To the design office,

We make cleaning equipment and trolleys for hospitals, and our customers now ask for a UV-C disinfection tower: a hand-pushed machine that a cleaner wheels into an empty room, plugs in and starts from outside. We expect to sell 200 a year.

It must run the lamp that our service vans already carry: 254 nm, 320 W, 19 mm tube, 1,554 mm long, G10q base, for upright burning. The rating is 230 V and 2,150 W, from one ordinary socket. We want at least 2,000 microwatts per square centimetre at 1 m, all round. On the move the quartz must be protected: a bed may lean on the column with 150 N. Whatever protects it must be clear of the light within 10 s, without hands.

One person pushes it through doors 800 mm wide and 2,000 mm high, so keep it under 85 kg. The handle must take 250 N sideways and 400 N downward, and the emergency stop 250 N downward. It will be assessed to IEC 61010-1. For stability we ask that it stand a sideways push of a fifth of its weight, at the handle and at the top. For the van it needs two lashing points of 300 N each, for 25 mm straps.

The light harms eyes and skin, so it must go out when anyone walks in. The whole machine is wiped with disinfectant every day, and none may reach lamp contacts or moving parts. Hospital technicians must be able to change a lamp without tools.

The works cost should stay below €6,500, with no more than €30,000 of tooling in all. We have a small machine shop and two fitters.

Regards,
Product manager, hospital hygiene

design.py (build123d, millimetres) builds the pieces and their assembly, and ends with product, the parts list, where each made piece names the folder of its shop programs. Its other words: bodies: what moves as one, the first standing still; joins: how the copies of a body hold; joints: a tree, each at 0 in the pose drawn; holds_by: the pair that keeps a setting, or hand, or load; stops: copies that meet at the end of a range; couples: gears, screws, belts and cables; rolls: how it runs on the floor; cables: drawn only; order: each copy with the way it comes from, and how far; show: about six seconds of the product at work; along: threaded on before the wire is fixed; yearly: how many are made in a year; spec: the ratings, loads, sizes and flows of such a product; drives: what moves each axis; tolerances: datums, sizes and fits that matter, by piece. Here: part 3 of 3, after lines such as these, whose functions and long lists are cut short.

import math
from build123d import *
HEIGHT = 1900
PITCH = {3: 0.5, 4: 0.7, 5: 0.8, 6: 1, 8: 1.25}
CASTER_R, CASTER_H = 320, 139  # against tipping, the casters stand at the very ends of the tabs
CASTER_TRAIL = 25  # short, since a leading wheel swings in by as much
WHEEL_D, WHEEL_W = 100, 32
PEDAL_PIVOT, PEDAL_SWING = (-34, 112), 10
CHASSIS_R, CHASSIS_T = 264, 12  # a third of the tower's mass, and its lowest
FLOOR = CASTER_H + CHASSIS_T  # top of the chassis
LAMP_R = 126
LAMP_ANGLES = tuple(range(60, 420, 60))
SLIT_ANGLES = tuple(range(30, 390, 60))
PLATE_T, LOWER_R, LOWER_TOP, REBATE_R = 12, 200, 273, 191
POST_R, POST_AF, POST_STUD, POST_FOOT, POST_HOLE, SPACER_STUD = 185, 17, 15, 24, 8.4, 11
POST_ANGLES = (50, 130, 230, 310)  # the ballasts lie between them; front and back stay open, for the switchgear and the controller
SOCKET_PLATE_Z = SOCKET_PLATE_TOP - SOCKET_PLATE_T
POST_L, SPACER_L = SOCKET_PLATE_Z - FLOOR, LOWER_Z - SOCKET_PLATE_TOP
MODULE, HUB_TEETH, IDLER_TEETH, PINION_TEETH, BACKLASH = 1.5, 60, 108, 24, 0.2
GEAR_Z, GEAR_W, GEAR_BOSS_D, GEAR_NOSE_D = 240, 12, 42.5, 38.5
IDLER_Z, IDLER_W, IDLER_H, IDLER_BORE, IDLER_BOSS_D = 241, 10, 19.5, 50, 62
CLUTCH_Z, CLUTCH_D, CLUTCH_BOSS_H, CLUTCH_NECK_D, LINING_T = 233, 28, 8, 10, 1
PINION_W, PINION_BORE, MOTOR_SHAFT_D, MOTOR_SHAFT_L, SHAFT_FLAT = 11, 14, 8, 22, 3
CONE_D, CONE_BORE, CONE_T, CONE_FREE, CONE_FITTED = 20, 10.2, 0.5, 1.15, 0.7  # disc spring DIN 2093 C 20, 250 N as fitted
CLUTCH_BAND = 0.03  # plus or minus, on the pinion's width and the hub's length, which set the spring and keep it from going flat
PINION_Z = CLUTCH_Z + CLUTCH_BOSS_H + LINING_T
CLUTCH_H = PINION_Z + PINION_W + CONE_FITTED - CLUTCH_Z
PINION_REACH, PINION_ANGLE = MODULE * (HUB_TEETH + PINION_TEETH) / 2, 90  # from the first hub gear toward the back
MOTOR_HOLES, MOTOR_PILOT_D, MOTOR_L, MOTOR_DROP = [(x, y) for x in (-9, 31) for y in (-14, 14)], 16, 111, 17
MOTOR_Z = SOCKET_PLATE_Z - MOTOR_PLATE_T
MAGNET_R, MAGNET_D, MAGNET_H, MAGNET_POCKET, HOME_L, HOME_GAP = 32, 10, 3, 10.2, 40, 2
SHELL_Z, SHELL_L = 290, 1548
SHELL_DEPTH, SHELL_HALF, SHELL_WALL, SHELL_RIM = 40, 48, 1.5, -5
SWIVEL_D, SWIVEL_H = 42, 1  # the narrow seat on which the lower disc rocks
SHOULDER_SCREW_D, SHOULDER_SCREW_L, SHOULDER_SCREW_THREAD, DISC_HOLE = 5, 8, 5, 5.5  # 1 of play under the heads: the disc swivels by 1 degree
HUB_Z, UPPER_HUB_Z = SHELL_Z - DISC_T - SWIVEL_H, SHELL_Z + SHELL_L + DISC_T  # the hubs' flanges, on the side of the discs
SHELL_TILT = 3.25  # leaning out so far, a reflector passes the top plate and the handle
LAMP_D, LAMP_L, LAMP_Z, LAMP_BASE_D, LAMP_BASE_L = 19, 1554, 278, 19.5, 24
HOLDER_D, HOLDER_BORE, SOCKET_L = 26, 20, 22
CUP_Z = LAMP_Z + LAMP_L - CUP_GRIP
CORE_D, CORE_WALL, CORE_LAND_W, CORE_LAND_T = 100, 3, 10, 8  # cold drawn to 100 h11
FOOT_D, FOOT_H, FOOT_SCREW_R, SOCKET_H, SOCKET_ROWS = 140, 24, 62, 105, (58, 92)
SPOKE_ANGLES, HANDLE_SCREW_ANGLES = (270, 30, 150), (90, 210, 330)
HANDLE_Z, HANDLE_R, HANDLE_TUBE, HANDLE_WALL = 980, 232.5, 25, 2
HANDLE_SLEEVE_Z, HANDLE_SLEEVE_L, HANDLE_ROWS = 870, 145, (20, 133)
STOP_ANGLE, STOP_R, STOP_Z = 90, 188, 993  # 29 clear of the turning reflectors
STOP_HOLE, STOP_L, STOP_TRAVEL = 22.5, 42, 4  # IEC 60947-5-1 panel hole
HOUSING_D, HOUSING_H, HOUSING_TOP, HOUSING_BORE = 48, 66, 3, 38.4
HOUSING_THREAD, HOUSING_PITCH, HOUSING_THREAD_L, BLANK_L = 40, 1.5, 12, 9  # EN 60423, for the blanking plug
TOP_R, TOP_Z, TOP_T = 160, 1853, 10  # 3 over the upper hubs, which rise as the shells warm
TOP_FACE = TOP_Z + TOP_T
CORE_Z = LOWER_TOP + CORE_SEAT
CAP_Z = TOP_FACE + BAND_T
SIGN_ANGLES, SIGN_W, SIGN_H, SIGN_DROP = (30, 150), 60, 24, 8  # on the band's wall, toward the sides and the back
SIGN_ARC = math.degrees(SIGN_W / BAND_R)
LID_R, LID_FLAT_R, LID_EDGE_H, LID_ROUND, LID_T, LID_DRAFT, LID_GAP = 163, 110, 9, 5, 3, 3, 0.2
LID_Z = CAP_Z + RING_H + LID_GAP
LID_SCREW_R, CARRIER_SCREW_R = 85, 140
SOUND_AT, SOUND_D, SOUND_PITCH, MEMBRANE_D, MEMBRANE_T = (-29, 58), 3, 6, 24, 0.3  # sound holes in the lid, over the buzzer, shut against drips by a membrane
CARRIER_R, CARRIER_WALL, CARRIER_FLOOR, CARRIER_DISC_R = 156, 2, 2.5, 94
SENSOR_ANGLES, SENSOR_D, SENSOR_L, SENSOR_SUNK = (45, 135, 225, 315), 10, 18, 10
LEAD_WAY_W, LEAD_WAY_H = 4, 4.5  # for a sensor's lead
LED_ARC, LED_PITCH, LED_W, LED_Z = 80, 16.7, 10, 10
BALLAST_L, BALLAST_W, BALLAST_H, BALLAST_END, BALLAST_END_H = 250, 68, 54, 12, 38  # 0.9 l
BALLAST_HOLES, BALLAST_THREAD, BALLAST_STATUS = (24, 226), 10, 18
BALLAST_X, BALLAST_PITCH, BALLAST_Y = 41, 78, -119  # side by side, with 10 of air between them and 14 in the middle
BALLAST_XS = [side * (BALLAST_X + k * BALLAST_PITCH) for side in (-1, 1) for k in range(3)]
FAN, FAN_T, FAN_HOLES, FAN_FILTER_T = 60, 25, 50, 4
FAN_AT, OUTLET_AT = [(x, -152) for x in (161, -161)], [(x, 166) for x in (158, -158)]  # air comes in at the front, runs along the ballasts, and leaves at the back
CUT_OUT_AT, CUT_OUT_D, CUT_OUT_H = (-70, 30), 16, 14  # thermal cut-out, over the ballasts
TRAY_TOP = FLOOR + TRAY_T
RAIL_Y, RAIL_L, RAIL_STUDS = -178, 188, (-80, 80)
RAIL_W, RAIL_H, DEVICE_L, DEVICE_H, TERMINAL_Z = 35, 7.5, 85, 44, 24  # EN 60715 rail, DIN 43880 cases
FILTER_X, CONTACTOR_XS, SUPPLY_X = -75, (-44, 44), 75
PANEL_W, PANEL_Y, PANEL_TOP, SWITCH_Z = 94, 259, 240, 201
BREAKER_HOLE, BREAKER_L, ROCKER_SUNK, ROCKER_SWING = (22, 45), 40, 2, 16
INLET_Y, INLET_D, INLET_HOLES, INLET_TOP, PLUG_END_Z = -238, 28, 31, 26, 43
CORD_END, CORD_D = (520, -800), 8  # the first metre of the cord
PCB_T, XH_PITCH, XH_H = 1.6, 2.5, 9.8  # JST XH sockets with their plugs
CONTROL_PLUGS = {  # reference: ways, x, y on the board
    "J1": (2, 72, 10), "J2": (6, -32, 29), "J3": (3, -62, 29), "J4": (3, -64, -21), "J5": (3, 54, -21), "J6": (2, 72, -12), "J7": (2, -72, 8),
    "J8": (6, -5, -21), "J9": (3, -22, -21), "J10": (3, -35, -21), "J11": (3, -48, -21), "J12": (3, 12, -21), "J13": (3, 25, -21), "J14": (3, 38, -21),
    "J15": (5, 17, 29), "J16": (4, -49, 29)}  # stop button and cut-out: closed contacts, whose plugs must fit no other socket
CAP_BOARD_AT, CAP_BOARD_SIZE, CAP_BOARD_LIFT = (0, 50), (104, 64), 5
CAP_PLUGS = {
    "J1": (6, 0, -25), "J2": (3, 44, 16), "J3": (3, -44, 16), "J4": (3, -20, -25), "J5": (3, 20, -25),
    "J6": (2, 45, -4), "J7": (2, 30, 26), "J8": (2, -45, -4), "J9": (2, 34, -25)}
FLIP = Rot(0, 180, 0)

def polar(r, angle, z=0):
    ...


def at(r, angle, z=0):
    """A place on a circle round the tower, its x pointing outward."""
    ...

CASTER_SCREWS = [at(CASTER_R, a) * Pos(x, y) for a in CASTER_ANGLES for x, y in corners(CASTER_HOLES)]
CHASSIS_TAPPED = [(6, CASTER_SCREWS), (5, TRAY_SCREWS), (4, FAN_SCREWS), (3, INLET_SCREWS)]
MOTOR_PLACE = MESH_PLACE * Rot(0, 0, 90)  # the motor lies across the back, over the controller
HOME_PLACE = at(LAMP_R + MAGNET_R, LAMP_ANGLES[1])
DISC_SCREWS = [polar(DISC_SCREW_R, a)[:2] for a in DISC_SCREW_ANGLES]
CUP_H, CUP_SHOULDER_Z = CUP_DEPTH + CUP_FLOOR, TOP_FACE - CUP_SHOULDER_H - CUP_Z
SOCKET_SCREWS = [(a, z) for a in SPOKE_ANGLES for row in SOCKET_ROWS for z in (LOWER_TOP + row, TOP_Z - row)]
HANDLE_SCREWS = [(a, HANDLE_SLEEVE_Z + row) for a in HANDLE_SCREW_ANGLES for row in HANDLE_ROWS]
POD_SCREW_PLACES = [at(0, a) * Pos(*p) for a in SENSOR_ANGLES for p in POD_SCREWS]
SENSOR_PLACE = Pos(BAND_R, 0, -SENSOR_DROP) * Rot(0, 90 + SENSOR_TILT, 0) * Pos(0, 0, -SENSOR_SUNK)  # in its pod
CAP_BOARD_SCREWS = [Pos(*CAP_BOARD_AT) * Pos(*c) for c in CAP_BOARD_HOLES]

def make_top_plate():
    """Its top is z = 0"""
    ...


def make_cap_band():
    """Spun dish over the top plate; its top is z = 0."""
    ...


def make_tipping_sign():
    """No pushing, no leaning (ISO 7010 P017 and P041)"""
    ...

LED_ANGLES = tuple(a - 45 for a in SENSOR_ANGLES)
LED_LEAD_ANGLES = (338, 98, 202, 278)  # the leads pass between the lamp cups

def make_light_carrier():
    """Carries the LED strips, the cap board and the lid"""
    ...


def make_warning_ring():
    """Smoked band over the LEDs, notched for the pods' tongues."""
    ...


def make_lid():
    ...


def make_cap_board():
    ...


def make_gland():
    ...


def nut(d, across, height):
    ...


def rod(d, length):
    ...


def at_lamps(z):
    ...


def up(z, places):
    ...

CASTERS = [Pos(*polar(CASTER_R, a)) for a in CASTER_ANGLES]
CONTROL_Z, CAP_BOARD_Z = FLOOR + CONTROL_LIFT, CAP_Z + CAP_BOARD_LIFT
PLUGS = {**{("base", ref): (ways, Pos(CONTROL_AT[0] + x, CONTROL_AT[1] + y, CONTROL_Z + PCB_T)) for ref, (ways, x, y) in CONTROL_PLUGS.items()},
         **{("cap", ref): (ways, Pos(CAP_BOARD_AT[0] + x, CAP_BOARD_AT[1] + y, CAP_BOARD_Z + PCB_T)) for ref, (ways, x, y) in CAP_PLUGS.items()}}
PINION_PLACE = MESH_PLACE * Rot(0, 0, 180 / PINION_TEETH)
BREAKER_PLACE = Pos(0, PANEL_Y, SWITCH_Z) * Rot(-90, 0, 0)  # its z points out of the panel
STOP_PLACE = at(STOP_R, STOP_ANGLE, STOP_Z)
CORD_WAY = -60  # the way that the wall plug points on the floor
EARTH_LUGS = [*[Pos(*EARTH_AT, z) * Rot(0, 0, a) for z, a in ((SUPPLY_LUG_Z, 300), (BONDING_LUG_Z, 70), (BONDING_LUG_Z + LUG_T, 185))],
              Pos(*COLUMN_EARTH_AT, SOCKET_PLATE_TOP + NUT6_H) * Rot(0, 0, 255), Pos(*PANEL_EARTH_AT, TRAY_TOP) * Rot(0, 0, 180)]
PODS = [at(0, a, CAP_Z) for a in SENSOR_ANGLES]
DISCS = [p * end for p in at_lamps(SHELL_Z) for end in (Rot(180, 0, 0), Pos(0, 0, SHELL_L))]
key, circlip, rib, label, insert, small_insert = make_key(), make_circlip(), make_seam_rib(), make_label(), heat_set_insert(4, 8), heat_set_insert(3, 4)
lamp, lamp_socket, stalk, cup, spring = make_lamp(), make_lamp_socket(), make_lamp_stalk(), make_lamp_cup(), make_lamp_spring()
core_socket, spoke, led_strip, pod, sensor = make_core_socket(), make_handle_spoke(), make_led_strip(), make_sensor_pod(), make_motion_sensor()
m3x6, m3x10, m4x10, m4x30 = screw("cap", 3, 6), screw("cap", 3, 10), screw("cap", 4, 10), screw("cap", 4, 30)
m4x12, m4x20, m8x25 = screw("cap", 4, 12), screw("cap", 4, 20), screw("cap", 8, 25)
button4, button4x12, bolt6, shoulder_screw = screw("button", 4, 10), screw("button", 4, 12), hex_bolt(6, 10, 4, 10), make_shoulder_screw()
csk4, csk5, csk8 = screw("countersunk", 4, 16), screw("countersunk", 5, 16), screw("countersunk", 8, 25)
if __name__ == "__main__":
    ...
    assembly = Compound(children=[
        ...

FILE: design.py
        Pos(0, 0, TOP_FACE) * make_top_plate(),  # Top plate-1
        *[at(FOOT_SCREW_R, a, TOP_FACE) * csk8 for a in LAMP_ANGLES],  # Top screw
        *[p * spring for p in at_lamps(LAMP_Z + LAMP_L)],  # Lamp spring
        *[p * cup for p in at_lamps(CUP_Z)],  # Lamp cup
        Pos(0, 0, CAP_Z) * make_cap_band(),  # Cap band-1
        *[at(0, a - SIGN_ARC / 2, CAP_Z) * make_tipping_sign() for a in SIGN_ANGLES],  # Tipping sign
        Pos(0, 0, TOP_FACE) * FLIP * make_gland(),  # Harness gland-1
        Pos(0, 0, CAP_Z) * nut(12, 18, 6),  # Gland nut-1
        Pos(0, 0, CAP_Z) * make_light_carrier(),  # Light carrier-1
        *[at(CARRIER_SCREW_R, a, CAP_Z + CARRIER_FLOOR) * m4x12 for a in SLIT_ANGLES],  # Carrier screw
        *[at(0, a - LED_ARC / 2, CAP_Z + LED_Z) * led_strip for a in LED_ANGLES],  # LED strip
        Pos(0, 0, CAP_Z) * make_warning_ring(),  # Warning ring-1
        *[p * pod for p in PODS],  # Sensor pod
        *[p * FLIP * small_insert for p in up(CAP_Z, POD_SCREW_PLACES)],  # Pod insert
        *[p * FLIP * m3x6 for p in up(TOP_FACE, POD_SCREW_PLACES)],  # Pod screw
        *[p * SENSOR_PLACE * sensor for p in PODS],  # Motion sensor
        Pos(*CAP_BOARD_AT, CAP_BOARD_Z) * make_cap_board(),  # Cap board-1
        *[p * small_insert for p in up(CAP_BOARD_Z, CAP_BOARD_SCREWS)],  # Cap board insert
        *[p * m3x6 for p in up(CAP_BOARD_Z + PCB_T, CAP_BOARD_SCREWS)],  # Cap board screw
        *[at(LID_SCREW_R, a, HEIGHT - LID_T) * insert for a in SPOKE_ANGLES],  # Lid insert
        Pos(0, 0, LID_Z) * make_lid(),  # Lid-1
        Pos(*SOUND_AT, HEIGHT - LID_T - MEMBRANE_T) * rod(MEMBRANE_D, MEMBRANE_T),  # Sound membrane-1
        *[at(LID_SCREW_R, a, HEIGHT) * button4 for a in SPOKE_ANGLES],  # Lid screw
    ])

# ================================================================ Cables

def cable(d, finish, *path):
    """A cable on the frame along straight runs between these corners, each bent to a little over three diameters."""
    points = [Vector(p) for p in path]
    ways = [(b - a).normalized() for a, b in zip(points, points[1:])]
    stations = [(points[0], ways[0])]
    for corner, before, after in zip(points[1:], ways, ways[1:]):
        setback = 3.2 * d * math.tan(math.radians(before.get_angle(after)) / 2)
        stations += [(corner - before * setback, before), (corner + after * setback, after)]
    stations.append((points[-1], ways[-1]))
    kept = [s for s, following in zip(stations, stations[1:]) if (following[0] - s[0]).length > 0.5] + stations[-1:]
    return {"d": d, "finish": finish, "through": [["frame", [round(v, 2) for v in p], [round(v, 3) for v in way]] for p, way in kept]}


def spot(place, *offset):
    return tuple((place * Pos(*offset)).position)


def into_plug(board, ref, z, pin=0):
    """The last two corners of a cable that comes in at height z and drops into a board's plug, pin from its middle."""
    x, y, top = spot(PLUGS[board, ref][1], pin, 0, XH_H)
    return (x, y, z), (x, y, top)


RAIL_FRONT, RAIL_BACK = RAIL_Y - DEVICE_L / 2, RAIL_Y + DEVICE_L / 2
WIRE_Z = TRAY_TOP + RAIL_H + TERMINAL_Z
BLOCK_TOP = TRAY_TOP + RAIL_H + DEVICE_H
BALLAST_BACK, OVER_BALLASTS = BALLAST_Y + BALLAST_L, FLOOR + BALLAST_H + 4
AIR_GAP_XS = [BALLAST_X + (k + 0.5) * BALLAST_PITCH for k in (0, 1)]  # low-voltage leads run through these, from front to back
LANE_X, LANE_ZS = -100, (214, 219, 225)  # the mains wires to the panel, those from it, and its earth cross the ballasts here
PLUG_Z = CONTROL_Z + PCB_T + XH_H  # the top of the controller's plugs
DRIP_Z = FLOOR + 8  # the core's leads dip to here between the middle ballasts, over the drain, before they rise to their plugs
LIVE, NEUTRAL, EARTH, SIGNAL = "brown plastic", "blue plastic", "#8fb82a plastic", "grey plastic"


def jumper(finish, x_from, x_to, face, reach, z):
    """A mains wire between two terminals on one side of the rail."""
    return cable(3, finish, (x_from, face, z), (x_from, face + reach, z), (x_to, face + reach, z), (x_to, face, z))


def mains_wiring():
    wires, inlet_z, terminals_y, reach = [], CASTER_H + INLET_TOP, PANEL_Y - BREAKER_L, 11
    for side, finish in ((1, LIVE), (-1, NEUTRAL)):
        k1, k2, pole, filter_x, block_x = CONTACTOR_XS[0] - 4.5 * side, CONTACTOR_XS[1] - 4.5 * side, -5.5 * side, FILTER_X - 7 * side, 12 - 5 * side
        across, behind, ahead, pin = LANE_X - 2.5 * side, terminals_y - 15 + 3 * side, RAIL_BACK - 9 - 2.5 * side, INLET_Y - 3 - 3 * side
        low, under, over = inlet_z + 12, SWITCH_Z - 12, SWITCH_Z + 12
        wires += [
            cable(3, finish, (4, pin, inlet_z), (4, pin, low), (across, pin + 3, low), (across, RAIL_Y - 24, low), (across, RAIL_Y + 16, LANE_ZS[0]),
                  (across, behind, LANE_ZS[0]), (pole, behind, under), (pole, terminals_y, under)),
            cable(3, finish, (pole, terminals_y, over), (pole, behind, over), (across, behind, LANE_ZS[1]), (across, ahead, LANE_ZS[1]), (filter_x, ahead, LANE_ZS[1]), (filter_x, ahead, BLOCK_TOP)),
            jumper(finish, filter_x, k1, RAIL_FRONT, -reach, WIRE_Z + 9 - 2 * side),
            jumper(finish, filter_x, SUPPLY_X + 9 * side, RAIL_FRONT, -reach, WIRE_Z - 2 * side),
            jumper(finish, k1, k2, RAIL_BACK, reach, WIRE_Z + 4 + 2 * side),
            cable(3, finish, (k2, RAIL_FRONT, WIRE_Z + 8), (k2, RAIL_FRONT - reach, WIRE_Z + 8), (k2, RAIL_FRONT - reach, BLOCK_TOP + 12), (block_x, RAIL_Y - 8, BLOCK_TOP + 12), (block_x, RAIL_Y - 8, BLOCK_TOP))]
    return wires


def earth_wiring():
    inlet, block, chassis, column, panel = [(spot(lug, 18, 0, 2), spot(lug, 30, 0, 2)) for lug in EARTH_LUGS]
    inlet_z, pin, high, filter_z, x = CASTER_H + INLET_TOP, INLET_Y + 6, LANE_ZS[2], WIRE_Z + 17, -20
    outside = spot(EARTH_LUGS[3], 50, 0, 2)
    return [
        cable(3, EARTH, (-6, pin, inlet_z), (-6, pin, inlet_z + 10), (-80, pin, inlet_z + 10), *inlet[::-1]),
        cable(3, EARTH, *block, (*block[1][:2], high), (x, RAIL_Y - 4, high), (x, RAIL_Y - 4, BLOCK_TOP)),
        cable(3, EARTH, *chassis, (*chassis[1][:2], WIRE_Z), (*outside[:2], BLOCK_TOP), outside, column[0]),
        cable(3, EARTH, *panel, (*panel[1][:2], high), (LANE_X, BALLAST_BACK, high), (LANE_X, RAIL_Y + 16, high), (x, RAIL_Y + 16, high), (x, RAIL_Y + 16, BLOCK_TOP)),
        cable(3, EARTH, (x, RAIL_Y - 16, BLOCK_TOP), (x, RAIL_Y - 16, high), (FILTER_X, RAIL_FRONT - 18, high), (FILTER_X, RAIL_FRONT - 18, filter_z), (FILTER_X, RAIL_FRONT, filter_z))]


def ballast_wiring():
    """Inner, middle and outer ballast of the left side, then of the right."""
    wires, top, front, back = [], FLOOR + BALLAST_END_H, BALLAST_Y + BALLAST_END / 2, BALLAST_BACK - BALLAST_END / 4
    for n, (x, angle) in enumerate(zip(BALLAST_XS, (240, 120, 180, 300, 60, 360))):
        side, k = math.copysign(1, x), n % 3
        outlet, status, level = side * (4 + 7 * k), x - BALLAST_STATUS, PLUG_Z + (12, 15.5, 12)[k]
        wires.append(cable(6, "white plastic", (outlet, RAIL_Y + 22, BLOCK_TOP - 4), (outlet, BALLAST_Y + 3 - 6.5 * k, OVER_BALLASTS), (x, front, OVER_BALLASTS), (x, front, top)))
        wires.append(cable(5, "white plastic", polar(LAMP_R, angle, LAMP_Z - SOCKET_L), polar(LAMP_R, angle, OVER_BALLASTS), (x, back, OVER_BALLASTS), (x, back, top)))
        round_post = [(status, BALLAST_BACK + 22, level), (side * 100, BALLAST_BACK + 30, level)] if abs(status) > 110 else [(status, BALLAST_BACK + 9, level)]
        wires.append(cable(2.5, SIGNAL, (status, BALLAST_BACK, level), *round_post, *into_plug("base", f"J{9 + n}", level)))
    return wires


def control_wiring():
    low, high, feed_z, (inner, outer) = PLUG_Z + 8.5, PLUG_Z + 17, WIRE_Z + 7, AIR_GAP_XS
    motor, home_z, cut_out = Pos(0, 0, MOTOR_Z - MOTOR_DROP) * MOTOR_PLACE, GEAR_Z - HOME_GAP - HOME_L, Pos(*CUT_OUT_AT, SOCKET_PLATE_Z - CUT_OUT_H / 2)
    supply, drive = into_plug("base", "J1", PLUG_Z + 14), into_plug("base", "J2", PLUG_Z + 13)
    wires = [
        cable(4, "red plastic", (inner, RAIL_BACK, feed_z), (inner, BALLAST_BACK, feed_z), (inner + 10, BALLAST_BACK + 20, feed_z), (inner + 20, *supply[0][1:]), *supply),
        cable(4, "black plastic", spot(motor, MOTOR_L, 0, 0), spot(motor, MOTOR_L + 14, 0, 0), (spot(motor, MOTOR_L + 14, 0, 0)[0], drive[0][1] - 12, drive[0][2]), *drive),
        cable(3, SIGNAL, spot(HOME_PLACE, 0, 0, home_z), spot(HOME_PLACE, 0, 0, home_z - 9.7), (-82, 185, home_z - 9.7), *into_plug("base", "J3", PLUG_Z + 12))]
    for side, coil, fan in ((-1, "J4", "J7"), (1, "J5", "J6")):
        x = CONTACTOR_XS[side > 0]
        wires.append(cable(2.5, "red plastic", (x, RAIL_BACK, low), (x, RAIL_BACK + 10, low), (side * inner, RAIL_BACK + 10, low), (side * inner, BALLAST_BACK + 8, low), *into_plug("base", coil, low)))
        for pole, finish in ((-1, "red plastic"), (1, "black plastic")):
            wires.append(cable(1.3, finish, (side * outer, FAN_AT[0][1] + FAN / 2, FLOOR + FAN_T - 4 + pole), (side * outer, BALLAST_BACK + 36, low + pole),
                               *into_plug("base", fan, low + pole, -side * pole * XH_PITCH / 2)))
    for side, finish in ((-1, "red plastic"), (1, "orange plastic")):  # out to each switch of the stop loop, and back
        riser, under, down = 4 - HOUSING_BORE / 2, -STOP_L - 7, 3.5 + side
        stop_pin, cut_out_pin = (side * XH_PITCH * (CONTROL_PLUGS[ref][0] - 1) / 2 for ref in ("J15", "J16"))  # the outer ways
        wires += [cable(1.5, finish, spot(STOP_PLACE, 0, -5 * side, -STOP_L), spot(STOP_PLACE, 0, -5 * side, under), spot(STOP_PLACE, riser, -side, under), spot(STOP_PLACE, riser, -side, HANDLE_Z - STOP_Z),
                        (side, CORE_D / 4, HANDLE_Z), (down, 8, HANDLE_Z), (down, 8, DRIP_Z), (down, 40, DRIP_Z), (down, BALLAST_BACK, high), (down, 165, high), *into_plug("base", "J15", high, stop_pin)),
                  cable(1.5, finish, spot(cut_out, *polar(CUT_OUT_D / 2, -25 * side)), spot(cut_out, 40 + side, -3 * side, 0), spot(cut_out, 40 + side, 112, 0),
                        spot(cut_out, 40 + side, 112, high - cut_out.position.Z), *into_plug("base", "J16", high, cut_out_pin))]
    return wires


def cap_wiring():
    over, level = HEIGHT - LID_T - 2.3, CAP_Z + LED_Z
    wires = [cable(4, SIGNAL, *into_plug("base", "J8", PLUG_Z + 14)[::-1], (-3, 110, PLUG_Z + 14), (-3, 40, DRIP_Z), (-3, 0, DRIP_Z), (0, 0, CORE_Z), (0, 0, over), *into_plug("cap", "J1", over))]
    low = over - 5
    for ref, angle, pod in zip(("J2", "J3", "J4", "J5"), SENSOR_ANGLES, PODS):
        way = [polar(100, angle, low), polar(CARRIER_R - 14, angle, CAP_Z + LEAD_WAY_H / 2), spot(pod * SENSOR_PLACE, 0, 0, -6), spot(pod * SENSOR_PLACE)]
        wires.append(cable(2.2, SIGNAL, *into_plug("cap", ref, low)[::-1], *way))
    for ref, angle in zip(("J6", "J7", "J8", "J9"), LED_LEAD_ANGLES):
        for side, finish in ((-1, "red plastic"), (1, "black plastic")):
            start = into_plug("cap", ref, low + 2 * side, side * XH_PITCH / 2)[::-1]
            way = [polar(100, angle, low + 2 * side), polar(CARRIER_R - 14, angle, level + side), polar(CARRIER_R, angle, level + side)]
            wires.append(cable(1.3, finish, *start, *way))
    return wires


def mains_cord():
    tail = Pos(*CORD_END) * Rot(0, 0, CORD_WAY)
    return [cable(CORD_D, "#7d848a plastic", (0, INLET_Y, PLUG_END_Z), (0, INLET_Y, CORD_D / 2), (40, -320, CORD_D / 2), (180, -450, CORD_D / 2), (360, -570, CORD_D / 2),
                  spot(tail, -140, 0, CORD_D / 2), spot(tail, -40, 0, 18.5), spot(tail, 0, 0, 18.5))]


# ================================================================ Product

def copies(name, count, first=1):
    return [f"{name}-{k}" for k in range(first, first + count)]


def put(names, way=None, travel=60):
    return {"put": names if isinstance(names, list) else [names], **({"from": list(way), "travel": travel} if way else {})}


def outward(angle):
    return [round(v, 4) for v in polar(1, angle)]


def made(name, material, finish, **more):
    return {name: {"folder": name.lower().replace(" ", "_"), "material": material, "finish": finish, **more}}


def bought(name, what, finish=None, grams=None, **more):
    return {name: {"bought": what, **({"finish": finish} if finish else {}), **({"grams": grams} if grams else {}), **more}}


def thread(male, d, pitch, start, end):
    return {"male": male, "d": d, "pitch": pitch, "from": list(start), "to": list(end)}


def plug_copy(board, ref):
    ways = PLUGS[board, ref][0]
    return f"Socket XH{ways}-{[k for k, v in PLUGS.items() if v[0] == ways].index((board, ref)) + 1}"


def pillar_threads(length, stud, foot=0):
    below = thread(True, 8, PITCH[8], (0, 0, -2.5), (0, 0, -foot)) if foot else thread(False, 8, PITCH[8], (0, 0, 0), (0, 0, 16))
    return [below, thread(True, 8, PITCH[8], (0, 0, length + 2.5), (0, 0, length + stud))]


UP, DOWN, FRONT, BACK, SIX, FOUR = (0, 0, 1), (0, 0, -1), (0, -1, 0), (0, 1, 0), range(1, 7), range(1, 5)
PALE, GREY, BLUE = "#cfd5d8 paint", "#a3adb3 paint", "#0a84b4 paint"
CASTER = "swivel castor 100 x 32 with plate and total-lock brake, 80 kg"
GEARMOTOR = "DC worm gear motor 24 V 15 W, 15 rpm, 2 N m, with Hall encoder"
BREAKER = "snap-in rocker switch and circuit breaker, 2-pole 250 V 16 A"
STOP = "emergency stop button 22 mm, metal, IP65, latching, normally closed, 24 V 3 A"
RATIO = HUB_TEETH / PINION_TEETH
ALLOY, SHEET = "aluminium 6061-T6", "aluminium 5052-H32"

PIECES = {
    **made("Chassis", "mild steel S235", PALE, threads=[thread(False, d, PITCH[d], spot(p, 0, 0, 0), spot(p, 0, 0, CHASSIS_T)) for d, places in CHASSIS_TAPPED for p in places]),
    **made("Tie loop", "mild steel S235", PALE),
    **made("Base cover", "ABS V0", GREY),
    **made("Rear cover", "ABS V0", GREY),
    **made("Seam rib", "ABS V0", "grey plastic"),
    **made("Cover block", "ABS V0", "grey plastic"),
    **made("Post", "free-cutting steel 11SMnPb30", "zinc steel", threads=pillar_threads(POST_L, POST_STUD, POST_FOOT)),
    **made("Deck spacer", "free-cutting steel 11SMnPb30", "zinc steel", threads=pillar_threads(SPACER_L, SPACER_STUD)),
    **made("Socket plate", SHEET, "aluminium"),
    **made("Motor plate", "mild steel S235", "zinc steel"),
    **made("Lower plate", ALLOY, "aluminium", threads=[thread(False, 8, PITCH[8], polar(POST_R, a, -PLATE_T), polar(POST_R, a)) for a in POST_ANGLES]),
    **made("Collar", ALLOY, PALE),
    **made("Idler spindle", ALLOY, "aluminium"),
    **made("Idler", "acetal (POM)", "white plastic"),
    **made("Hub gear", "acetal (POM)", "white plastic", threads=[thread(False, 3, PITCH[3], (MAGNET_R, 0, MAGNET_H), (MAGNET_R, 0, GEAR_W))]),
    **made("Pinion", "steel C45", "blackened steel"),
    **made("Clutch hub", "steel C45", "blackened steel"),
    **made("Lamp stalk", ALLOY, "aluminium"),
    **made("Lower hub", ALLOY, "aluminium"),
    **made("Upper hub", ALLOY, "aluminium"),
    **made("End disc", SHEET, "aluminium"),
    **made("Reflector shell", "aluminium 6063-T6", BLUE),
    **made("Mirror", "aluminium 1050-H14", "polished aluminium"),
    **made("Core socket", ALLOY, "aluminium"),
    **made("Core", "aluminium 6063-T6", "polished aluminium"),
    **made("Handle sleeve", ALLOY, PALE),
    **made("Handle spoke", ALLOY, PALE),
    **made("Handle ring", ALLOY, PALE),
    **made("Top plate", ALLOY, "aluminium"),
    **made("Lamp spring", "stainless steel 304", "stainless steel"),
    **made("Lamp cup", "PTFE", "white plastic"),
    **made("Cap band", SHEET, PALE),
    **made("Sensor pod", "PA12", PALE),
    **made("Light carrier", "PA12", "white plastic"),
    **made("Warning ring", "acrylic", "#39414c plastic"),
    **made("Lid", "ABS V0", PALE),
    **made("Switchgear tray", SHEET, "aluminium"),
    **made("Control tray", SHEET, GREY),
    **made("Control board", "FR4", "green"),
    **made("Cap board", "FR4", "green"),
    **made("Stop housing", ALLOY, PALE, threads=[thread(False, HOUSING_THREAD, HOUSING_PITCH, (0, 0, -HOUSING_H), (0, 0, HOUSING_THREAD_L - HOUSING_H))]),
    **made("Stop saddle", ALLOY, PALE),
    **made("Stop conduit", ALLOY, PALE),
    **bought("Caster plate", CASTER, "zinc steel", 190),
    **bought("Caster fork", CASTER, "#7b8185 plastic", 240),
    **bought("Caster wheel", CASTER, "#2c3135 rubber", 170),
    **bought("Caster pedal", CASTER, "#8d9397 plastic", 30),
    **bought("Rating label", "self-adhesive polyester label 94 x 64", "#dfe5e6 plastic", 2),
    **bought("Tipping sign", "self-adhesive polyester label 60 x 24", "#dfe5e6 plastic", 0.5),
    **bought("Ballast", "electronic preheat ballast 230 V 320 W, output 154 V 2.1 A, with enable input and fault output", "aluminium", 1100,
             threads=[thread(False, 4, PITCH[4], (x, 0, 0), (x, 0, BALLAST_THREAD)) for x in BALLAST_HOLES]),
    **bought("Fan", "fan 60 x 25, 24 V 3 W, 60 m3/h", "black plastic", 80),
    **bought("Fan filter", "fan dust screen 60 mm in a frame of ferrite magnet", "black plastic", 8),
    **bought("Thermal cut-out", "bimetal thermostat with M4 stud, normally closed, opens at 60 C, 24 V 3 A", "black plastic", 6, threads=[thread(True, 4, PITCH[4], (0, 0, 0), (0, 0, 9))]),
    **bought("Rail", "top-hat rail EN 60715 35 x 7.5", "zinc steel", 65),
    **bought("Breaker", BREAKER, "black plastic", 35),
    **bought("Breaker rocker", BREAKER, "green plastic", 3),
    **bought("Stop switch", STOP, "yellow paint", 45, threads=[thread(True, 22, 1.5, (0, 0, 0), (0, 0, -17))]),
    **bought("Stop button", STOP, "red paint", 30),
    **bought("Stop nut", "panel nut M22 x 1.5", "black plastic", 2, threads=[thread(False, 22, 1.5, (0, 0, 0), (0, 0, 5))]),
    **bought("Blanking plug", "blanking plug M40 x 1.5 with its seal, nickel-plated brass", "nickel", 70, threads=[thread(True, HOUSING_THREAD, HOUSING_PITCH, (0, 0, 0), (0, 0, -BLANK_L))]),
    **bought("Conduit liner", "silicone cable sleeve 6 x 4", "black rubber", 2.5, material="silicone rubber"),
    **bought("Mains filter", "mains filter 250 V 16 A for rail", "grey plastic", 300),
    **bought("Contactor", "contactor 2-pole 230 V 25 A with mirror contact, coil 24 V 2 W", "white plastic", 130),
    **bought("Terminal block", "distribution terminal block L, N, PE, 250 V 24 A, six outlets", "grey plastic", 110),
    **bought("Power supply", "power supply 230 V to 24 V 1.5 A 36 W for rail", "dark grey plastic", 120),
    **bought("Mains inlet", "locking mains inlet, 3-pole 250 V 16 A", "black plastic", 45, threads=[thread(True, 30, 1.5, (0, 0, -6), (0, 0, -24))]),
    **bought("Cord connector", "locking mains connector, 3-pole 250 V 16 A, with cord grip", "black plastic", 80, threads=[thread(False, 30, 1.5, (0, 0, -9), (0, 0, -24))]),
    **bought("Wall plug", "mains plug type F, 250 V 16 A, with cord grip", "#7d848a plastic", 60),
    **bought("Earth lug", "ring terminal M6 for 1.5 mm2", "tin", 2),
    **bought("Toothed washer", "toothed lock washer DIN 6798 A 6.4", "zinc steel", 0.3),
    **{f"Socket XH{ways}": {"bought": f"JST XH connector, {ways}-way socket with its keyed plug, 3 A", "finish": "white plastic", "grams": 1} for ways in (2, 3, 4, 5, 6)},
    **bought("Bearing outer ring", "ball bearing 6807-2RS 35 x 47 x 7", "steel", 18),
    **bought("Bearing inner ring", "ball bearing 6807-2RS 35 x 47 x 7", "steel", 11),
    **bought("V-ring seal", "V-ring seal VA-55 FKM", "black rubber", 6, material="rubber FKM"),
    **bought("Stalk seal", "V-ring seal VA-25 FKM", "black rubber", 2, material="rubber FKM"),
    **bought("Lamp seal", "ORING 19x2", material="rubber FKM"),
    **bought("Core seal", "ORING 99x2.5", material="rubber FKM"),
    **bought("Foot seal", "ORING 136x2.5", material="rubber FKM"),
    **bought("Sound membrane", "self-adhesive acoustic membrane 24 mm, expanded PTFE, IP67", "white plastic", 0.1),
    **bought("Lower hub screw", "shoulder screw 5 x 8, M4, stainless A4", "stainless steel", 3, threads=[thread(True, 4, PITCH[4], (0, 0, 0), (0, 0, -SHOULDER_SCREW_THREAD))]),
    **bought("Cover gasket", "self-adhesive soft EPDM foam strip 10 x 8, 5 kPa at 30 %", "black rubber", 11, material="foam"),
    **bought("Key", "parallel key DIN 6885 A 4 x 4 x 14", "steel", 2),
    **bought("Circlip", "circlip DIN 471 35 x 1.5", "blackened steel", 4),
    **bought("Gearmotor", GEARMOTOR, "zinc steel", 340, threads=[thread(False, 4, PITCH[4], (*p, 0), (*p, -8)) for p in MOTOR_HOLES]),
    **bought("Gearmotor shaft", GEARMOTOR, "steel", 40),
    **bought("Clutch lining", "friction disc for torque limiters 28 x 14.2 x 1, ground to +-0.05, organic, friction 0.33", "dark brown plastic", 1),
    **bought("Clutch spring", "disc spring DIN 2093 C 20 x 10.2 x 0.5", "blackened steel", 0.9, material="spring steel", flexible=True),
    **bought("Clutch washer", "wide washer 5.3 x 15 x 1.2, 300 HV", "zinc steel", 1.5),
    **bought("Home magnet", "ring magnet NdFeB 10 x 3, countersunk for M3", "nickel", 1.4),
    **bought("Home switch", "Hall proximity sensor M8 x 1, 5 V", "nickel", 15, threads=[thread(True, 8, 1, (0, 0, 0), (0, 0, HOME_L))]),
    **bought("Lamp", "UV-C amalgam lamp 19 x 1554, 320 W 154 V, G10q, ozone-free, for upright burning", "clear", 210, material="glass"),
    **bought("Lamp socket", "ceramic lamp socket G10q 600 V 3 A", "white", 16, material="ceramic"),
    **bought("LED strip", "self-adhesive red LED strip 24 V 1 W, 60 LEDs a metre", "red plastic", 5),
    **bought("Motion sensor", "passive infrared motion sensor 3.3 V, 110 degrees, 5 m, output high on motion, 0.1 mA", "#dfe5e6 plastic", 3),
    **bought("Harness gland", "GLAND M12"),
    # Screws in turning parts, casters, ballasts, pods and the motor, and the set screws, carry a locking patch (DIN 267-28). Core and collar screws are set in sealant.
    **{name: {"bought": size} for name, size in {
        "Cover insert": "INSERT M4x8", "Cover screw": "ISO4762 M4x20", "Ballast screw": "ISO4762 M4x20", "Fan screw": "ISO4762 M4x30", "Tray screw": "ISO4762 M5x10",
        "Rail stud": "STUD M5x10", "Rail nut": "ISO4032 M5", "Inlet screw": "ISO4762 M3x10", "Earth stud": "ISO4762 M6x35", "Column stud": "ISO4762 M6x25", "Panel stud": "STUD M6x12", "Earth nut": "ISO4032 M6",
        "Board spacer": "STANDOFF M3x8", "Board screw": "ISO4762 M3x6", "Post nut": "ISO7040 M8", "Cut-out nut": "ISO4032 M4",
        "Motor screw": "ISO4762 M4x10", "Pinion screw": "ISO4026 M4x10", "Clutch screw": "ISO7380 M5x8", "Switch nut": "ISO4035 M8x1",
        "Stalk nut": "ISO4035 M16x1.5", "Socket screw": "ISO4026 M3x3", "Shell screw": "ISO10642 M4x16", "Foot screw": "ISO4762 M8x25",
        "Top screw": "ISO10642 M8x25", "Gland nut": "ISO4035 M12x1.5", "Carrier screw": "ISO4762 M4x12", "Pod insert": "INSERT M3x4", "Pod screw": "ISO4762 M3x6",
        "Cap board insert": "INSERT M3x4", "Cap board screw": "ISO4762 M3x6", "Lid insert": "INSERT M4x8", "Motor plate screw": "ISO4762 M5x10", "Motor plate washer": "ISO7089 M5"}.items()},
    **{name: {"bought": size, "finish": "stainless steel"} for name, size in {  # A4, where the cleaner's cloth reaches, and in the magnet
        "Magnet screw": "ISO10642 M3x10", "Caster screw": "ISO4017 M6x10", "Collar screw": "ISO10642 M5x16", "Core screw": "ISO10642 M5x16", "Lid screw": "ISO7380 M4x10",
        "Upper hub screw": "ISO7380 M4x12"}.items()},
}


def reflector_copies(k):
    names = ("Lower hub", "Upper hub", "Reflector shell", "Mirror", "V-ring seal", "Bearing inner ring", "Hub gear", "Key", "Circlip")
    several = (("End disc", 2), ("Shell screw", 6), ("Lower hub screw", 3), ("Upper hub screw", 3))
    return [f"{name}-{k}" for name in names] + [copy for name, n in several for copy in copies(name, n, n * (k - 1) + 1)] + ["Home magnet-1", "Magnet screw-1"] * (k == 2)


def core_screws(rows):
    """Steps for the core's cross screws between those heights, one for each direction."""
    screws = SOCKET_SCREWS + HANDLE_SCREWS
    return [put(names, outward(angle), 20) for angle in SLIT_ANGLES if (names := [f"Core screw-{k + 1}" for k, (a, z) in enumerate(screws) if a == angle and rows[0] < z < rows[1]])]


def reflector_steps(k):
    """Each reflector is leant in under the top plate, screwed to its hub, and caught by its cup. In the works the lamp goes in before the cup, from above."""
    angle, slit = LAMP_ANGLES[k - 1], Vector(polar(90, SLIT_ANGLES[k - 1]))
    leaning = [round(v, 4) for v in polar(math.sin(math.radians(SHELL_TILT)), angle, math.cos(math.radians(SHELL_TILT)))]
    return [
        {"group": f"reflector {k}", "steps": [
            put(f"Reflector shell-{k}"), put(f"Mirror-{k}", UP, SHELL_L + 10),
            put(f"End disc-{2 * k - 1}", DOWN), put(copies("Shell screw", 3, 6 * k - 5), DOWN), put(f"End disc-{2 * k}", UP), put(copies("Shell screw", 3, 6 * k - 2), UP),
            put(f"Upper hub-{k}", UP), put(copies("Upper hub screw", 3, 3 * k - 2), DOWN, 20)]},
        {**put(f"@reflector {k}", leaning, SHELL_L + 80), "turn": {"at": polar(LAMP_R + SWIVEL_D / 2, angle, HUB_Z + SWIVEL_H), "axis": outward(angle + 90), "angle": SHELL_TILT}},
        *[{"put": [copy], "path": [(0, 0, 40), slit - Vector(spot(DISCS[2 * k - 2], *hole)[:2]), slit * 2]} for copy, hole in zip(copies("Lower hub screw", 3, 3 * k - 2), DISC_SCREWS)],
        put(f"Lamp-{k}", UP, LAMP_L + 60),
        {"group": f"cup {k}", "steps": [put(f"Lamp cup-{k}"), put(f"Lamp spring-{k}", DOWN, CUP_H)]}, put(f"@cup {k}", UP)]


COVERS = ("Rear cover-1", "Base cover-1")


def cover_steps(k):
    steps = [put(COVERS[k - 1])]
    for n in range(4 * k - 3, 4 * k + 1):
        steps += [put(f"Cover block-{n}", DOWN, 40), put(f"Cover insert-{n}", DOWN, 40)]
    steps += [put(copies("Seam rib", 2), DOWN, 150) if k == 1 else put(copies("Rating label", 2), FRONT)]
    return [{"group": f"cover {k}", "steps": steps}, {"put": [f"@cover {k}"], "path": [[0, 0, 20], [0, 400 * (3 - 2 * k), 0]]}]


def caster_screw_steps():
    """The screw over each wheel is slipped in from the side."""
    steps, free = [], []
    for k, place in enumerate(CASTER_SCREWS):
        offset = place.position - CASTERS[k // 4].position
        if offset.Y < -CASTER_TRAIL:
            steps.append({"put": [f"Caster screw-{k + 1}"], "path": [[0, 0, -10.5], [math.copysign(35, offset.X), 0, 0], [0, 0, -CASTER_H]]})
        else:
            free.append(f"Caster screw-{k + 1}")
    return [*steps, put(free, DOWN, CASTER_H)]


def lug_steps(k, lugs):
    return [*[put(f"Earth lug-{n}", UP, 20) for n in lugs], put(f"Toothed washer-{k}", UP, 20), put(f"Earth nut-{k + 2}", UP, 20)]


CLUTCH = ["Clutch hub-1", "Clutch lining-1", "Pinion-1", "Clutch spring-1", "Clutch washer-1", "Clutch screw-1"]

MOTOR_STEPS = [
    put("Motor plate-1"), put(["Gearmotor-1", "Gearmotor shaft-1"], DOWN), put(copies("Motor screw", 4), UP),
    put(CLUTCH[0], UP), put("Pinion screw-1", outward(PINION_ANGLE + 180 / PINION_TEETH), 15), *[put(copy, UP) for copy in CLUTCH[1:]]]

SOCKET_PLATE_STEPS = [
    put("Socket plate-1"), put(copies("Lamp stalk", 6), UP), put(copies("Stalk nut", 6), DOWN), put(copies("Lamp socket", 6), UP),
    *[put(f"Socket screw-{k}", outward(a), 10) for k, a in zip(SIX, LAMP_ANGLES)], put(copies("Lamp seal", 6), UP),
    put("Column stud-1", DOWN), put("Earth nut-2", UP), *lug_steps(3, [4]), put("Thermal cut-out-1", DOWN), put("Cut-out nut-1", UP),
    {"group": "home switch", "steps": [put("Home switch-1"), put("Switch nut-2", UP)]}, put("@home switch", DOWN), put("Switch nut-1", UP)]

# The deck is built on the bench. Each hub is pressed in alone, the inner ring backed by a sleeve. The deck is then turned over onto its core socket,
# so that all that follows goes on from above: the idler first, then each gear with its mark outward.
DECK_STEPS = [
    put("Lower plate-1"), put("Cover gasket-1", UP), *[put([f"Bearing outer ring-{k}", f"Bearing inner ring-{k}"], UP) for k in SIX],
    put("Collar-1", UP), put(copies("Collar screw", 6), UP), put(copies("Lower hub", 6), UP), put(copies("V-ring seal", 6), UP),
    {"group": "lower socket", "steps": [put("Core socket-1"), put("Core seal-1", UP, 20), put("Foot seal-1", DOWN, 20)]}, put("@lower socket", UP), put(copies("Foot screw", 6), DOWN),
    {"group": "idler", "steps": [put("Idler spindle-1"), put("Idler-1", UP)]}, put("@idler", DOWN),
    *[step for k, a in zip(SIX, LAMP_ANGLES) for step in (put(f"Key-{k}", outward(a), 10), put(f"Hub gear-{k}", DOWN))],
    put("Home magnet-1", DOWN), put("Magnet screw-1", DOWN), put(copies("Circlip", 6), DOWN), put(copies("Deck spacer", 4), DOWN),
    {"group": "socket plate", "steps": SOCKET_PLATE_STEPS}, put("@socket plate", DOWN, 80), put(copies("Post", 4), DOWN), put(copies("Stalk seal", 6), UP)]

HANDLE_STEPS = [
    put("Handle ring-1"), *[put(f"Handle spoke-{k + 1}", outward(a + 180), 10) for k, a in enumerate(SPOKE_ANGLES)], put("Stop saddle-1", outward(STOP_ANGLE + 180), 10),
    put("Stop housing-1", UP, 80), put("Stop conduit-1", outward(STOP_ANGLE + 180), 10), put("Handle sleeve-1", UP, 160), put("Core seal-3", UP, 20)]

COLUMN_STEPS = [
    put("Core-1", UP, 120), *core_screws((0, HANDLE_SLEEVE_Z)),
    {"group": "handle", "steps": HANDLE_STEPS},
    put("@handle", UP, 1000), *core_screws((HANDLE_SLEEVE_Z, HANDLE_SLEEVE_Z + HANDLE_SLEEVE_L)),
    {"put": ["Conduit liner-1"], "in_place": "threaded"},
    put(["Stop switch-1", "Stop button-1"], UP), put("Stop nut-1", DOWN, 80), put("Blanking plug-1", DOWN, 20),
    {"group": "upper socket", "steps": [put("Core socket-2"), put("Core seal-2", DOWN, 20)]}, put("@upper socket", UP, 120), *core_screws((TOP_Z - SOCKET_H, TOP_Z)), put("Top plate-1", UP), put(copies("Top screw", 6), UP),
    *[step for k in SIX for step in reflector_steps(k)]]

BAND_STEPS = [
    put("Cap band-1"), put("Harness gland-1", DOWN), put("Gland nut-1", UP), *[put(f"Tipping sign-{k + 1}", outward(a)) for k, a in enumerate(SIGN_ANGLES)],
    *[step for k, pod in zip(FOUR, PODS) for step in (
        {"group": f"pod {k}", "steps": [put(f"Sensor pod-{k}"), put(copies("Pod insert", 2, 2 * k - 1), DOWN, 20), put(f"Motion sensor-{k}", (pod * SENSOR_PLACE).z_axis.direction, 30)]},
        put(f"@pod {k}", UP))], put(copies("Pod screw", 8), DOWN)]

LIGHT_STEPS = [
    put("Light carrier-1"), put(copies("Lid insert", 3), UP), put(copies("Cap board insert", 4), UP),
    *[put(f"LED strip-{k}", outward(a)) for k, a in zip(FOUR, LED_ANGLES)],
    {"group": "cap board", "steps": [put("Cap board-1"), put([plug_copy("cap", ref) for ref in CAP_PLUGS], UP)]}, put("@cap board", UP), put(copies("Cap board screw", 4), UP)]

RAIL_DEVICES = ["Mains filter-1", "Contactor-1", "Contactor-2", "Terminal block-1", "Power supply-1"]

SWITCHGEAR_STEPS = [put("Switchgear tray-1"), put(copies("Rail stud", 2), DOWN), put("Rail-1", UP), put(copies("Rail nut", 2), UP), put(RAIL_DEVICES, UP)]

CONTROL_STEPS = [
    put("Control tray-1"), put([*copies("Board spacer", 6), "Panel stud-1"], DOWN), *lug_steps(4, [5]),
    put(["Breaker-1", "Breaker rocker-1"], BACK),
    {"group": "controller", "steps": [put("Control board-1"), put([plug_copy("base", ref) for ref in CONTROL_PLUGS], UP)]}, put("@controller", UP), put(copies("Board screw", 6), UP)]

product = {
    "name": "UV-C disinfection tower with six turning reflectors",
    "yearly": 200,
    "pieces": PIECES,
    "tolerances": {
        "Clutch hub": {"datums": [(0, CLUTCH_D / 2 - 1, CLUTCH_BOSS_H), (0, MOTOR_SHAFT_D / 2, CLUTCH_BOSS_H / 2)], "features": [{"at": (0, CLUTCH_NECK_D / 2 - 1, CLUTCH_H), "place": CLUTCH_BAND}]},
        "Pinion": {"datums": [(0, CONE_D / 2, 0), (0, PINION_BORE / 2, PINION_W / 2)], "features": [{"at": (0, CONE_D / 2, PINION_W), "place": CLUTCH_BAND}]}},
    "bodies": {
        "frame": [],
        **{f"reflector {k}": reflector_copies(k) for k in SIX},
        "idler": ["Idler-1"],
        "pinion": [*CLUTCH, "Pinion screw-1", "Gearmotor shaft-1"],
        "stop button": ["Stop button-1"],
        "rocker": ["Breaker rocker-1"],
        **{f"{part} {k}": [f"Caster {part}-{k}"] for k in FOUR for part in ("fork", "wheel", "pedal")}},
    "joins": [
        *[[f"Tie loop-{k}", "Chassis-1", "weld"] for k in (1, 2)],  # MIG plug welds
        *[[f"Handle spoke-{k}", other, "weld"] for k in (1, 2, 3) for other in ("Handle sleeve-1", "Handle ring-1")],  # TIG, all round
        *[[link, other, "weld"] for link, end in (("Stop saddle-1", "Handle ring-1"), ("Stop conduit-1", "Handle sleeve-1")) for other in (end, "Stop housing-1")],  # TIG, all round
        *[[f"Cover block-{k}", COVERS[k > 4], "glue"] for k in range(1, 9)],
        *[[rib, "Rear cover-1", "glue"] for rib in copies("Seam rib", 2)],
        *[[f"Cover insert-{k}", f"Cover block-{k}", "press"] for k in range(1, 9)],  # knurled and melted in
        *[[insert, "Light carrier-1", "press"] for insert in copies("Lid insert", 3) + copies("Cap board insert", 4)],  # knurled and melted in
        *[[f"Pod insert-{k}", f"Sensor pod-{(k + 1) // 2}", "press"] for k in range(1, 9)],  # knurled and melted in
        *[[stud, "Switchgear tray-1", "press"] for stud in copies("Rail stud", 2)],
        *[[stud, "Control tray-1", "press"] for stud in (*copies("Board spacer", 6), "Panel stud-1")],
        ["Breaker-1", "Control tray-1", "snap"],
        ["Conduit liner-1", "Stop conduit-1", "press"],  # drawn in stretched with its wires, it grips when let go
        *[[screen, "Chassis-1", "magnet"] for screen in copies("Fan filter", 2)],
        *[[label, "Base cover-1", "glue"] for label in copies("Rating label", 2)],
        *[[sign, "Cap band-1", "glue"] for sign in copies("Tipping sign", 2)],
        ["Cover gasket-1", "Lower plate-1", "glue"],
        ["Sound membrane-1", "Lid-1", "glue"],
        *[[f"Circlip-{k}", f"Lower hub-{k}", "snap"] for k in SIX],
        *[[device, "Rail-1", "snap"] for device in RAIL_DEVICES],
        *[[f"Bearing inner ring-{k}", f"Lower hub-{k}", "press"] for k in SIX],  # the outer ring slides into its H7 seat, and the collar keeps it there
        *[[f"Lamp spring-{k}", f"Lamp cup-{k}", "press"] for k in SIX],
        *[[f"{seal}-{k}", f"{shaft}-{k}", "press"] for k in SIX for seal, shaft in (("V-ring seal", "Lower hub"), ("Stalk seal", "Lamp stalk"))],  # stretched on
        *[[f"LED strip-{k}", "Light carrier-1", "glue"] for k in FOUR],
        *[[f"Motion sensor-{k}", f"Sensor pod-{k}", "glue"] for k in FOUR],
        *[[plug_copy(board, ref), {"base": "Control board-1", "cap": "Cap board-1"}[board], "solder"] for board, ref in PLUGS]],
    "joints": [
        *[{"name": f"reflector {k}", "type": "hinge", "on": "frame", "moves": f"reflector {k}", "at": polar(LAMP_R, a, LOWER_TOP), "axis": UP} for k, a in zip(SIX, LAMP_ANGLES)],
        {"name": "idler", "type": "hinge", "on": "frame", "moves": "idler", "at": (0, 0, IDLER_Z), "axis": UP},
        {"name": "pinion", "type": "hinge", "on": "frame", "moves": "pinion", "at": spot(PINION_PLACE, 0, 0, PINION_Z), "axis": UP},
        {"name": "stop", "type": "slide", "on": "frame", "moves": "stop button", "at": spot(STOP_PLACE), "axis": DOWN, "range": [0, STOP_TRAVEL], "holds_by": ["Stop button-1", "Stop switch-1"]},
        {"name": "mains", "type": "hinge", "on": "frame", "moves": "rocker", "at": spot(BREAKER_PLACE, 0, 0, -ROCKER_SUNK), "axis": (-1, 0, 0), "range": [0, ROCKER_SWING],
         "holds_by": ["Breaker rocker-1", "Breaker-1"]},
        *[joint for k, p in zip(FOUR, CASTERS) for joint in (
            {"name": f"swivel {k}", "type": "hinge", "on": "frame", "moves": f"fork {k}", "at": spot(p, 0, 0, CASTER_H), "axis": UP},
            {"name": f"wheel {k}", "type": "hinge", "on": f"fork {k}", "moves": f"wheel {k}", "at": spot(p, 0, -CASTER_TRAIL, WHEEL_D / 2), "axis": (1, 0, 0)},
            {"name": f"brake {k}", "type": "hinge", "on": f"fork {k}", "moves": f"pedal {k}", "at": spot(p, 0, *PEDAL_PIVOT), "axis": (1, 0, 0), "range": [0, PEDAL_SWING],
             "holds_by": [f"Caster pedal-{k}", f"Caster fork-{k}"]})]],
    "stops": [
        *[{"joint": f"brake {k}", "at": angle, "between": [f"Caster pedal-{k}", f"Caster {other}-{k}"]} for k in FOUR for angle, other in ((0, "fork"), (PEDAL_SWING, "wheel"))],
        *[{"joint": "stop", "at": end, "between": ["Stop button-1", "Stop switch-1"]} for end in (0, STOP_TRAVEL)],
        *[{"joint": "mains", "at": end, "between": ["Breaker rocker-1", "Breaker-1"]} for end in (0, ROCKER_SWING)]],
    "couples": [
        {"follows": "pinion", "drive": "reflector 1", "ratio": -RATIO, "between": ["Pinion-1", "Hub gear-1"]},
        {"follows": "idler", "drive": "reflector 1", "ratio": -HUB_TEETH / IDLER_TEETH, "between": ["Idler-1", "Hub gear-1"]},
        *[{"follows": f"reflector {k}", "drive": "idler", "ratio": -IDLER_TEETH / HUB_TEETH, "between": [f"Hub gear-{k}", "Idler-1"]} for k in SIX[1:]]],
    # The driver stops at 0.32 A: 0.96 N m at the pinion, through 24 : 60 teeth at 90 %. Seals and bearings ask 1.6 N m, and the rest wedges a finger against a spoke with 26 N
    # (99 N without any drag). If the encoder shows the motor slowed by half for 0.1 s, the controller runs it back by 30 degrees at the reflectors, and stops it.
    # The clutch slips at 1.15 N m, which caps that force at 120 N should the limit fail; without power, two hands turn the reflectors with 50 N each. The home switch then finds them again.
    "drives": [{"joint": "reflector 1", "by": ["Gearmotor-1", "Gearmotor shaft-1"], "rated": 2.15, "peak": 2.15, "speed": 36, "brake": False}],
    # It is pushed by the handle only: the label on the drum and the signs on the cap forbid pushing or leaning above it.
    "rolls": {"along": [0, 1, 0], "wheels": [[f"wheel {k}", f"Caster wheel-{k}"] for k in FOUR]},
    # Rails:
    #   230 V, 9.7 A: wall plug, cord 3 x 1.5, inlet, 16 A rocker breaker on the rear panel, filter, contactors 1 and 2 in series, terminal block, six ballasts (1.6 A each).
    #   154 V, 2.1 A: each ballast to its lamp socket, by a four-core PTFE lead through the stalk.
    #   24 V, 1.5 A: power supply, fed ahead of the contactors, to control board J1. 5 V, 0.5 A: converter on that board. 3.3 V, 0.5 A: converter on the cap board.
    #   Earth: inlet to the chassis stud, under a nut of its own; from there to the column's stud and to the terminal block, and on to the filter, the ballasts' cords and the panel's stud.
    # Control board: J2 gearmotor (DRV8871, limited to 0.32 A) and its encoder; J3 home switch; J4, J5 contactor coils and mirror contacts; J6, J7 fans;
    #   J9 to J14 enable and fault of each ballast; J8 cap harness (24 V, serial link, run line), up through the idler spindle and the core; J15 stop button, by the same way and the conduit; J16 thermal cut-out.
    #   J15 is the only 5-way plug and J16 the only 4-way one, each wired on its outer ways: neither contact can short a fan or the supply, or take the other's place.
    # Cap board: J1 harness; J2 to J5 motion sensors (high on motion, 33 uA into 100 k and an inverter); J6 to J9 LED strips; radio and buzzer on the board.
    # Stop: the button in the handle ring breaks the 24 V to the motor driver and to both contactor coils. The thermal cut-out breaks it to the coils, and the fans run on.
    #   Contactor 2 also needs the run line, which a latch on the cap board holds up. Motion, or 0.1 s without a pulse from the radio's program, clears the latch,
    #   and only a fresh command from the tablet sets it. The controller then drops contactor 1 as well, and stops the reflectors: they turn, and close, only in a still room.
    #   A dead or unplugged sensor reads as still, so each is proved before every run: it starts only if all four have risen and fallen since the last, as the operator
    #   walks round it and leaves, and if both mirror contacts are closed.
    # Leads are drawn on their shortest way; each has ties and a service loop, long enough to draw out its tray
    "cables": mains_cord() + mains_wiring() + earth_wiring() + ballast_wiring() + control_wiring() + cap_wiring(),
    "order": [
        put("Chassis-1"), put(copies("Tie loop", 2), DOWN), put(copies("Ballast", 6), UP), put(copies("Ballast screw", 12), DOWN),
        *[put([f"Caster {part}-{k}" for part in ("plate", "fork", "wheel", "pedal")], DOWN) for k in FOUR], *caster_screw_steps(),
        put("Mains inlet-1", DOWN), put(copies("Inlet screw", 4), DOWN), put("Earth stud-1", DOWN), put("Earth nut-1", UP),
        put(copies("Fan", 2), UP), put(copies("Fan screw", 8), UP),
        {"group": "deck", "steps": DECK_STEPS}, put("@deck", UP, 120), put(copies("Post nut", 4), DOWN), *lug_steps(1, [1]), *lug_steps(2, [2, 3]),
        {"group": "motor", "steps": MOTOR_STEPS}, put("@motor", outward(PINION_ANGLE), 90), put(copies("Motor plate washer", 2), UP), put(copies("Motor plate screw", 2), UP),
        {"group": "switchgear", "steps": SWITCHGEAR_STEPS}, {"put": ["@switchgear"], "path": [[0, 0, 16], [0, -160, 0]]},
        {"group": "control", "steps": CONTROL_STEPS}, put("@control", BACK, 180), put(copies("Tray screw", 4), UP),
        *COLUMN_STEPS, *cover_steps(1), *cover_steps(2), put(copies("Cover screw", 8), DOWN, 25),
        {"group": "cap band", "steps": BAND_STEPS}, put("@cap band", UP),
        {"group": "light", "steps": LIGHT_STEPS}, put("@light", UP), put(copies("Carrier screw", 6), UP), put("Warning ring-1", UP),
        {"group": "lid", "steps": [put("Lid-1"), put("Sound membrane-1", DOWN, 20)]}, put("@lid", UP), put(copies("Lid screw", 3), UP),
        *[{"put": [screen], "path": [[0, 0, -10], [0, 100, 0], [0, 0, -CASTER_H]]} for screen in copies("Fan filter", 2)],
        put("Cord connector-1", DOWN, 30), put("Wall plug-1", UP)],
    "show": [
        {"move": {"roll": 300}, "seconds": 1},
        {"move": {"brake 1": PEDAL_SWING, "brake 2": PEDAL_SWING}, "seconds": 0.4},
        {"move": {"reflector 1": 140}, "seconds": 3.9, "steady": True},
        {"light": True, "seconds": 0.3},
        {"move": {"reflector 1": 220}, "seconds": 2.3, "steady": True}],
    "spec": {
        "size": [None, None, HEIGHT],
        "grams": 64000,
        "volts": 230, "watts": 2150,
        "loads": [
            {"on": "Handle ring-1", "newtons": 250, "way": [0, 1, 0], "at": [0, -HANDLE_R, HANDLE_Z]},
            {"on": "Handle ring-1", "newtons": 400, "way": DOWN, "at": [0, -HANDLE_R, HANDLE_Z]},
            {"on": "Stop housing-1", "newtons": 250, "way": DOWN, "at": spot(STOP_PLACE)},
            {"on": "Reflector shell-6", "newtons": 150, "way": [-1, 0, 0], "at": [LAMP_R + SHELL_DEPTH, 0, SHELL_Z + SHELL_L / 2]}]},
}
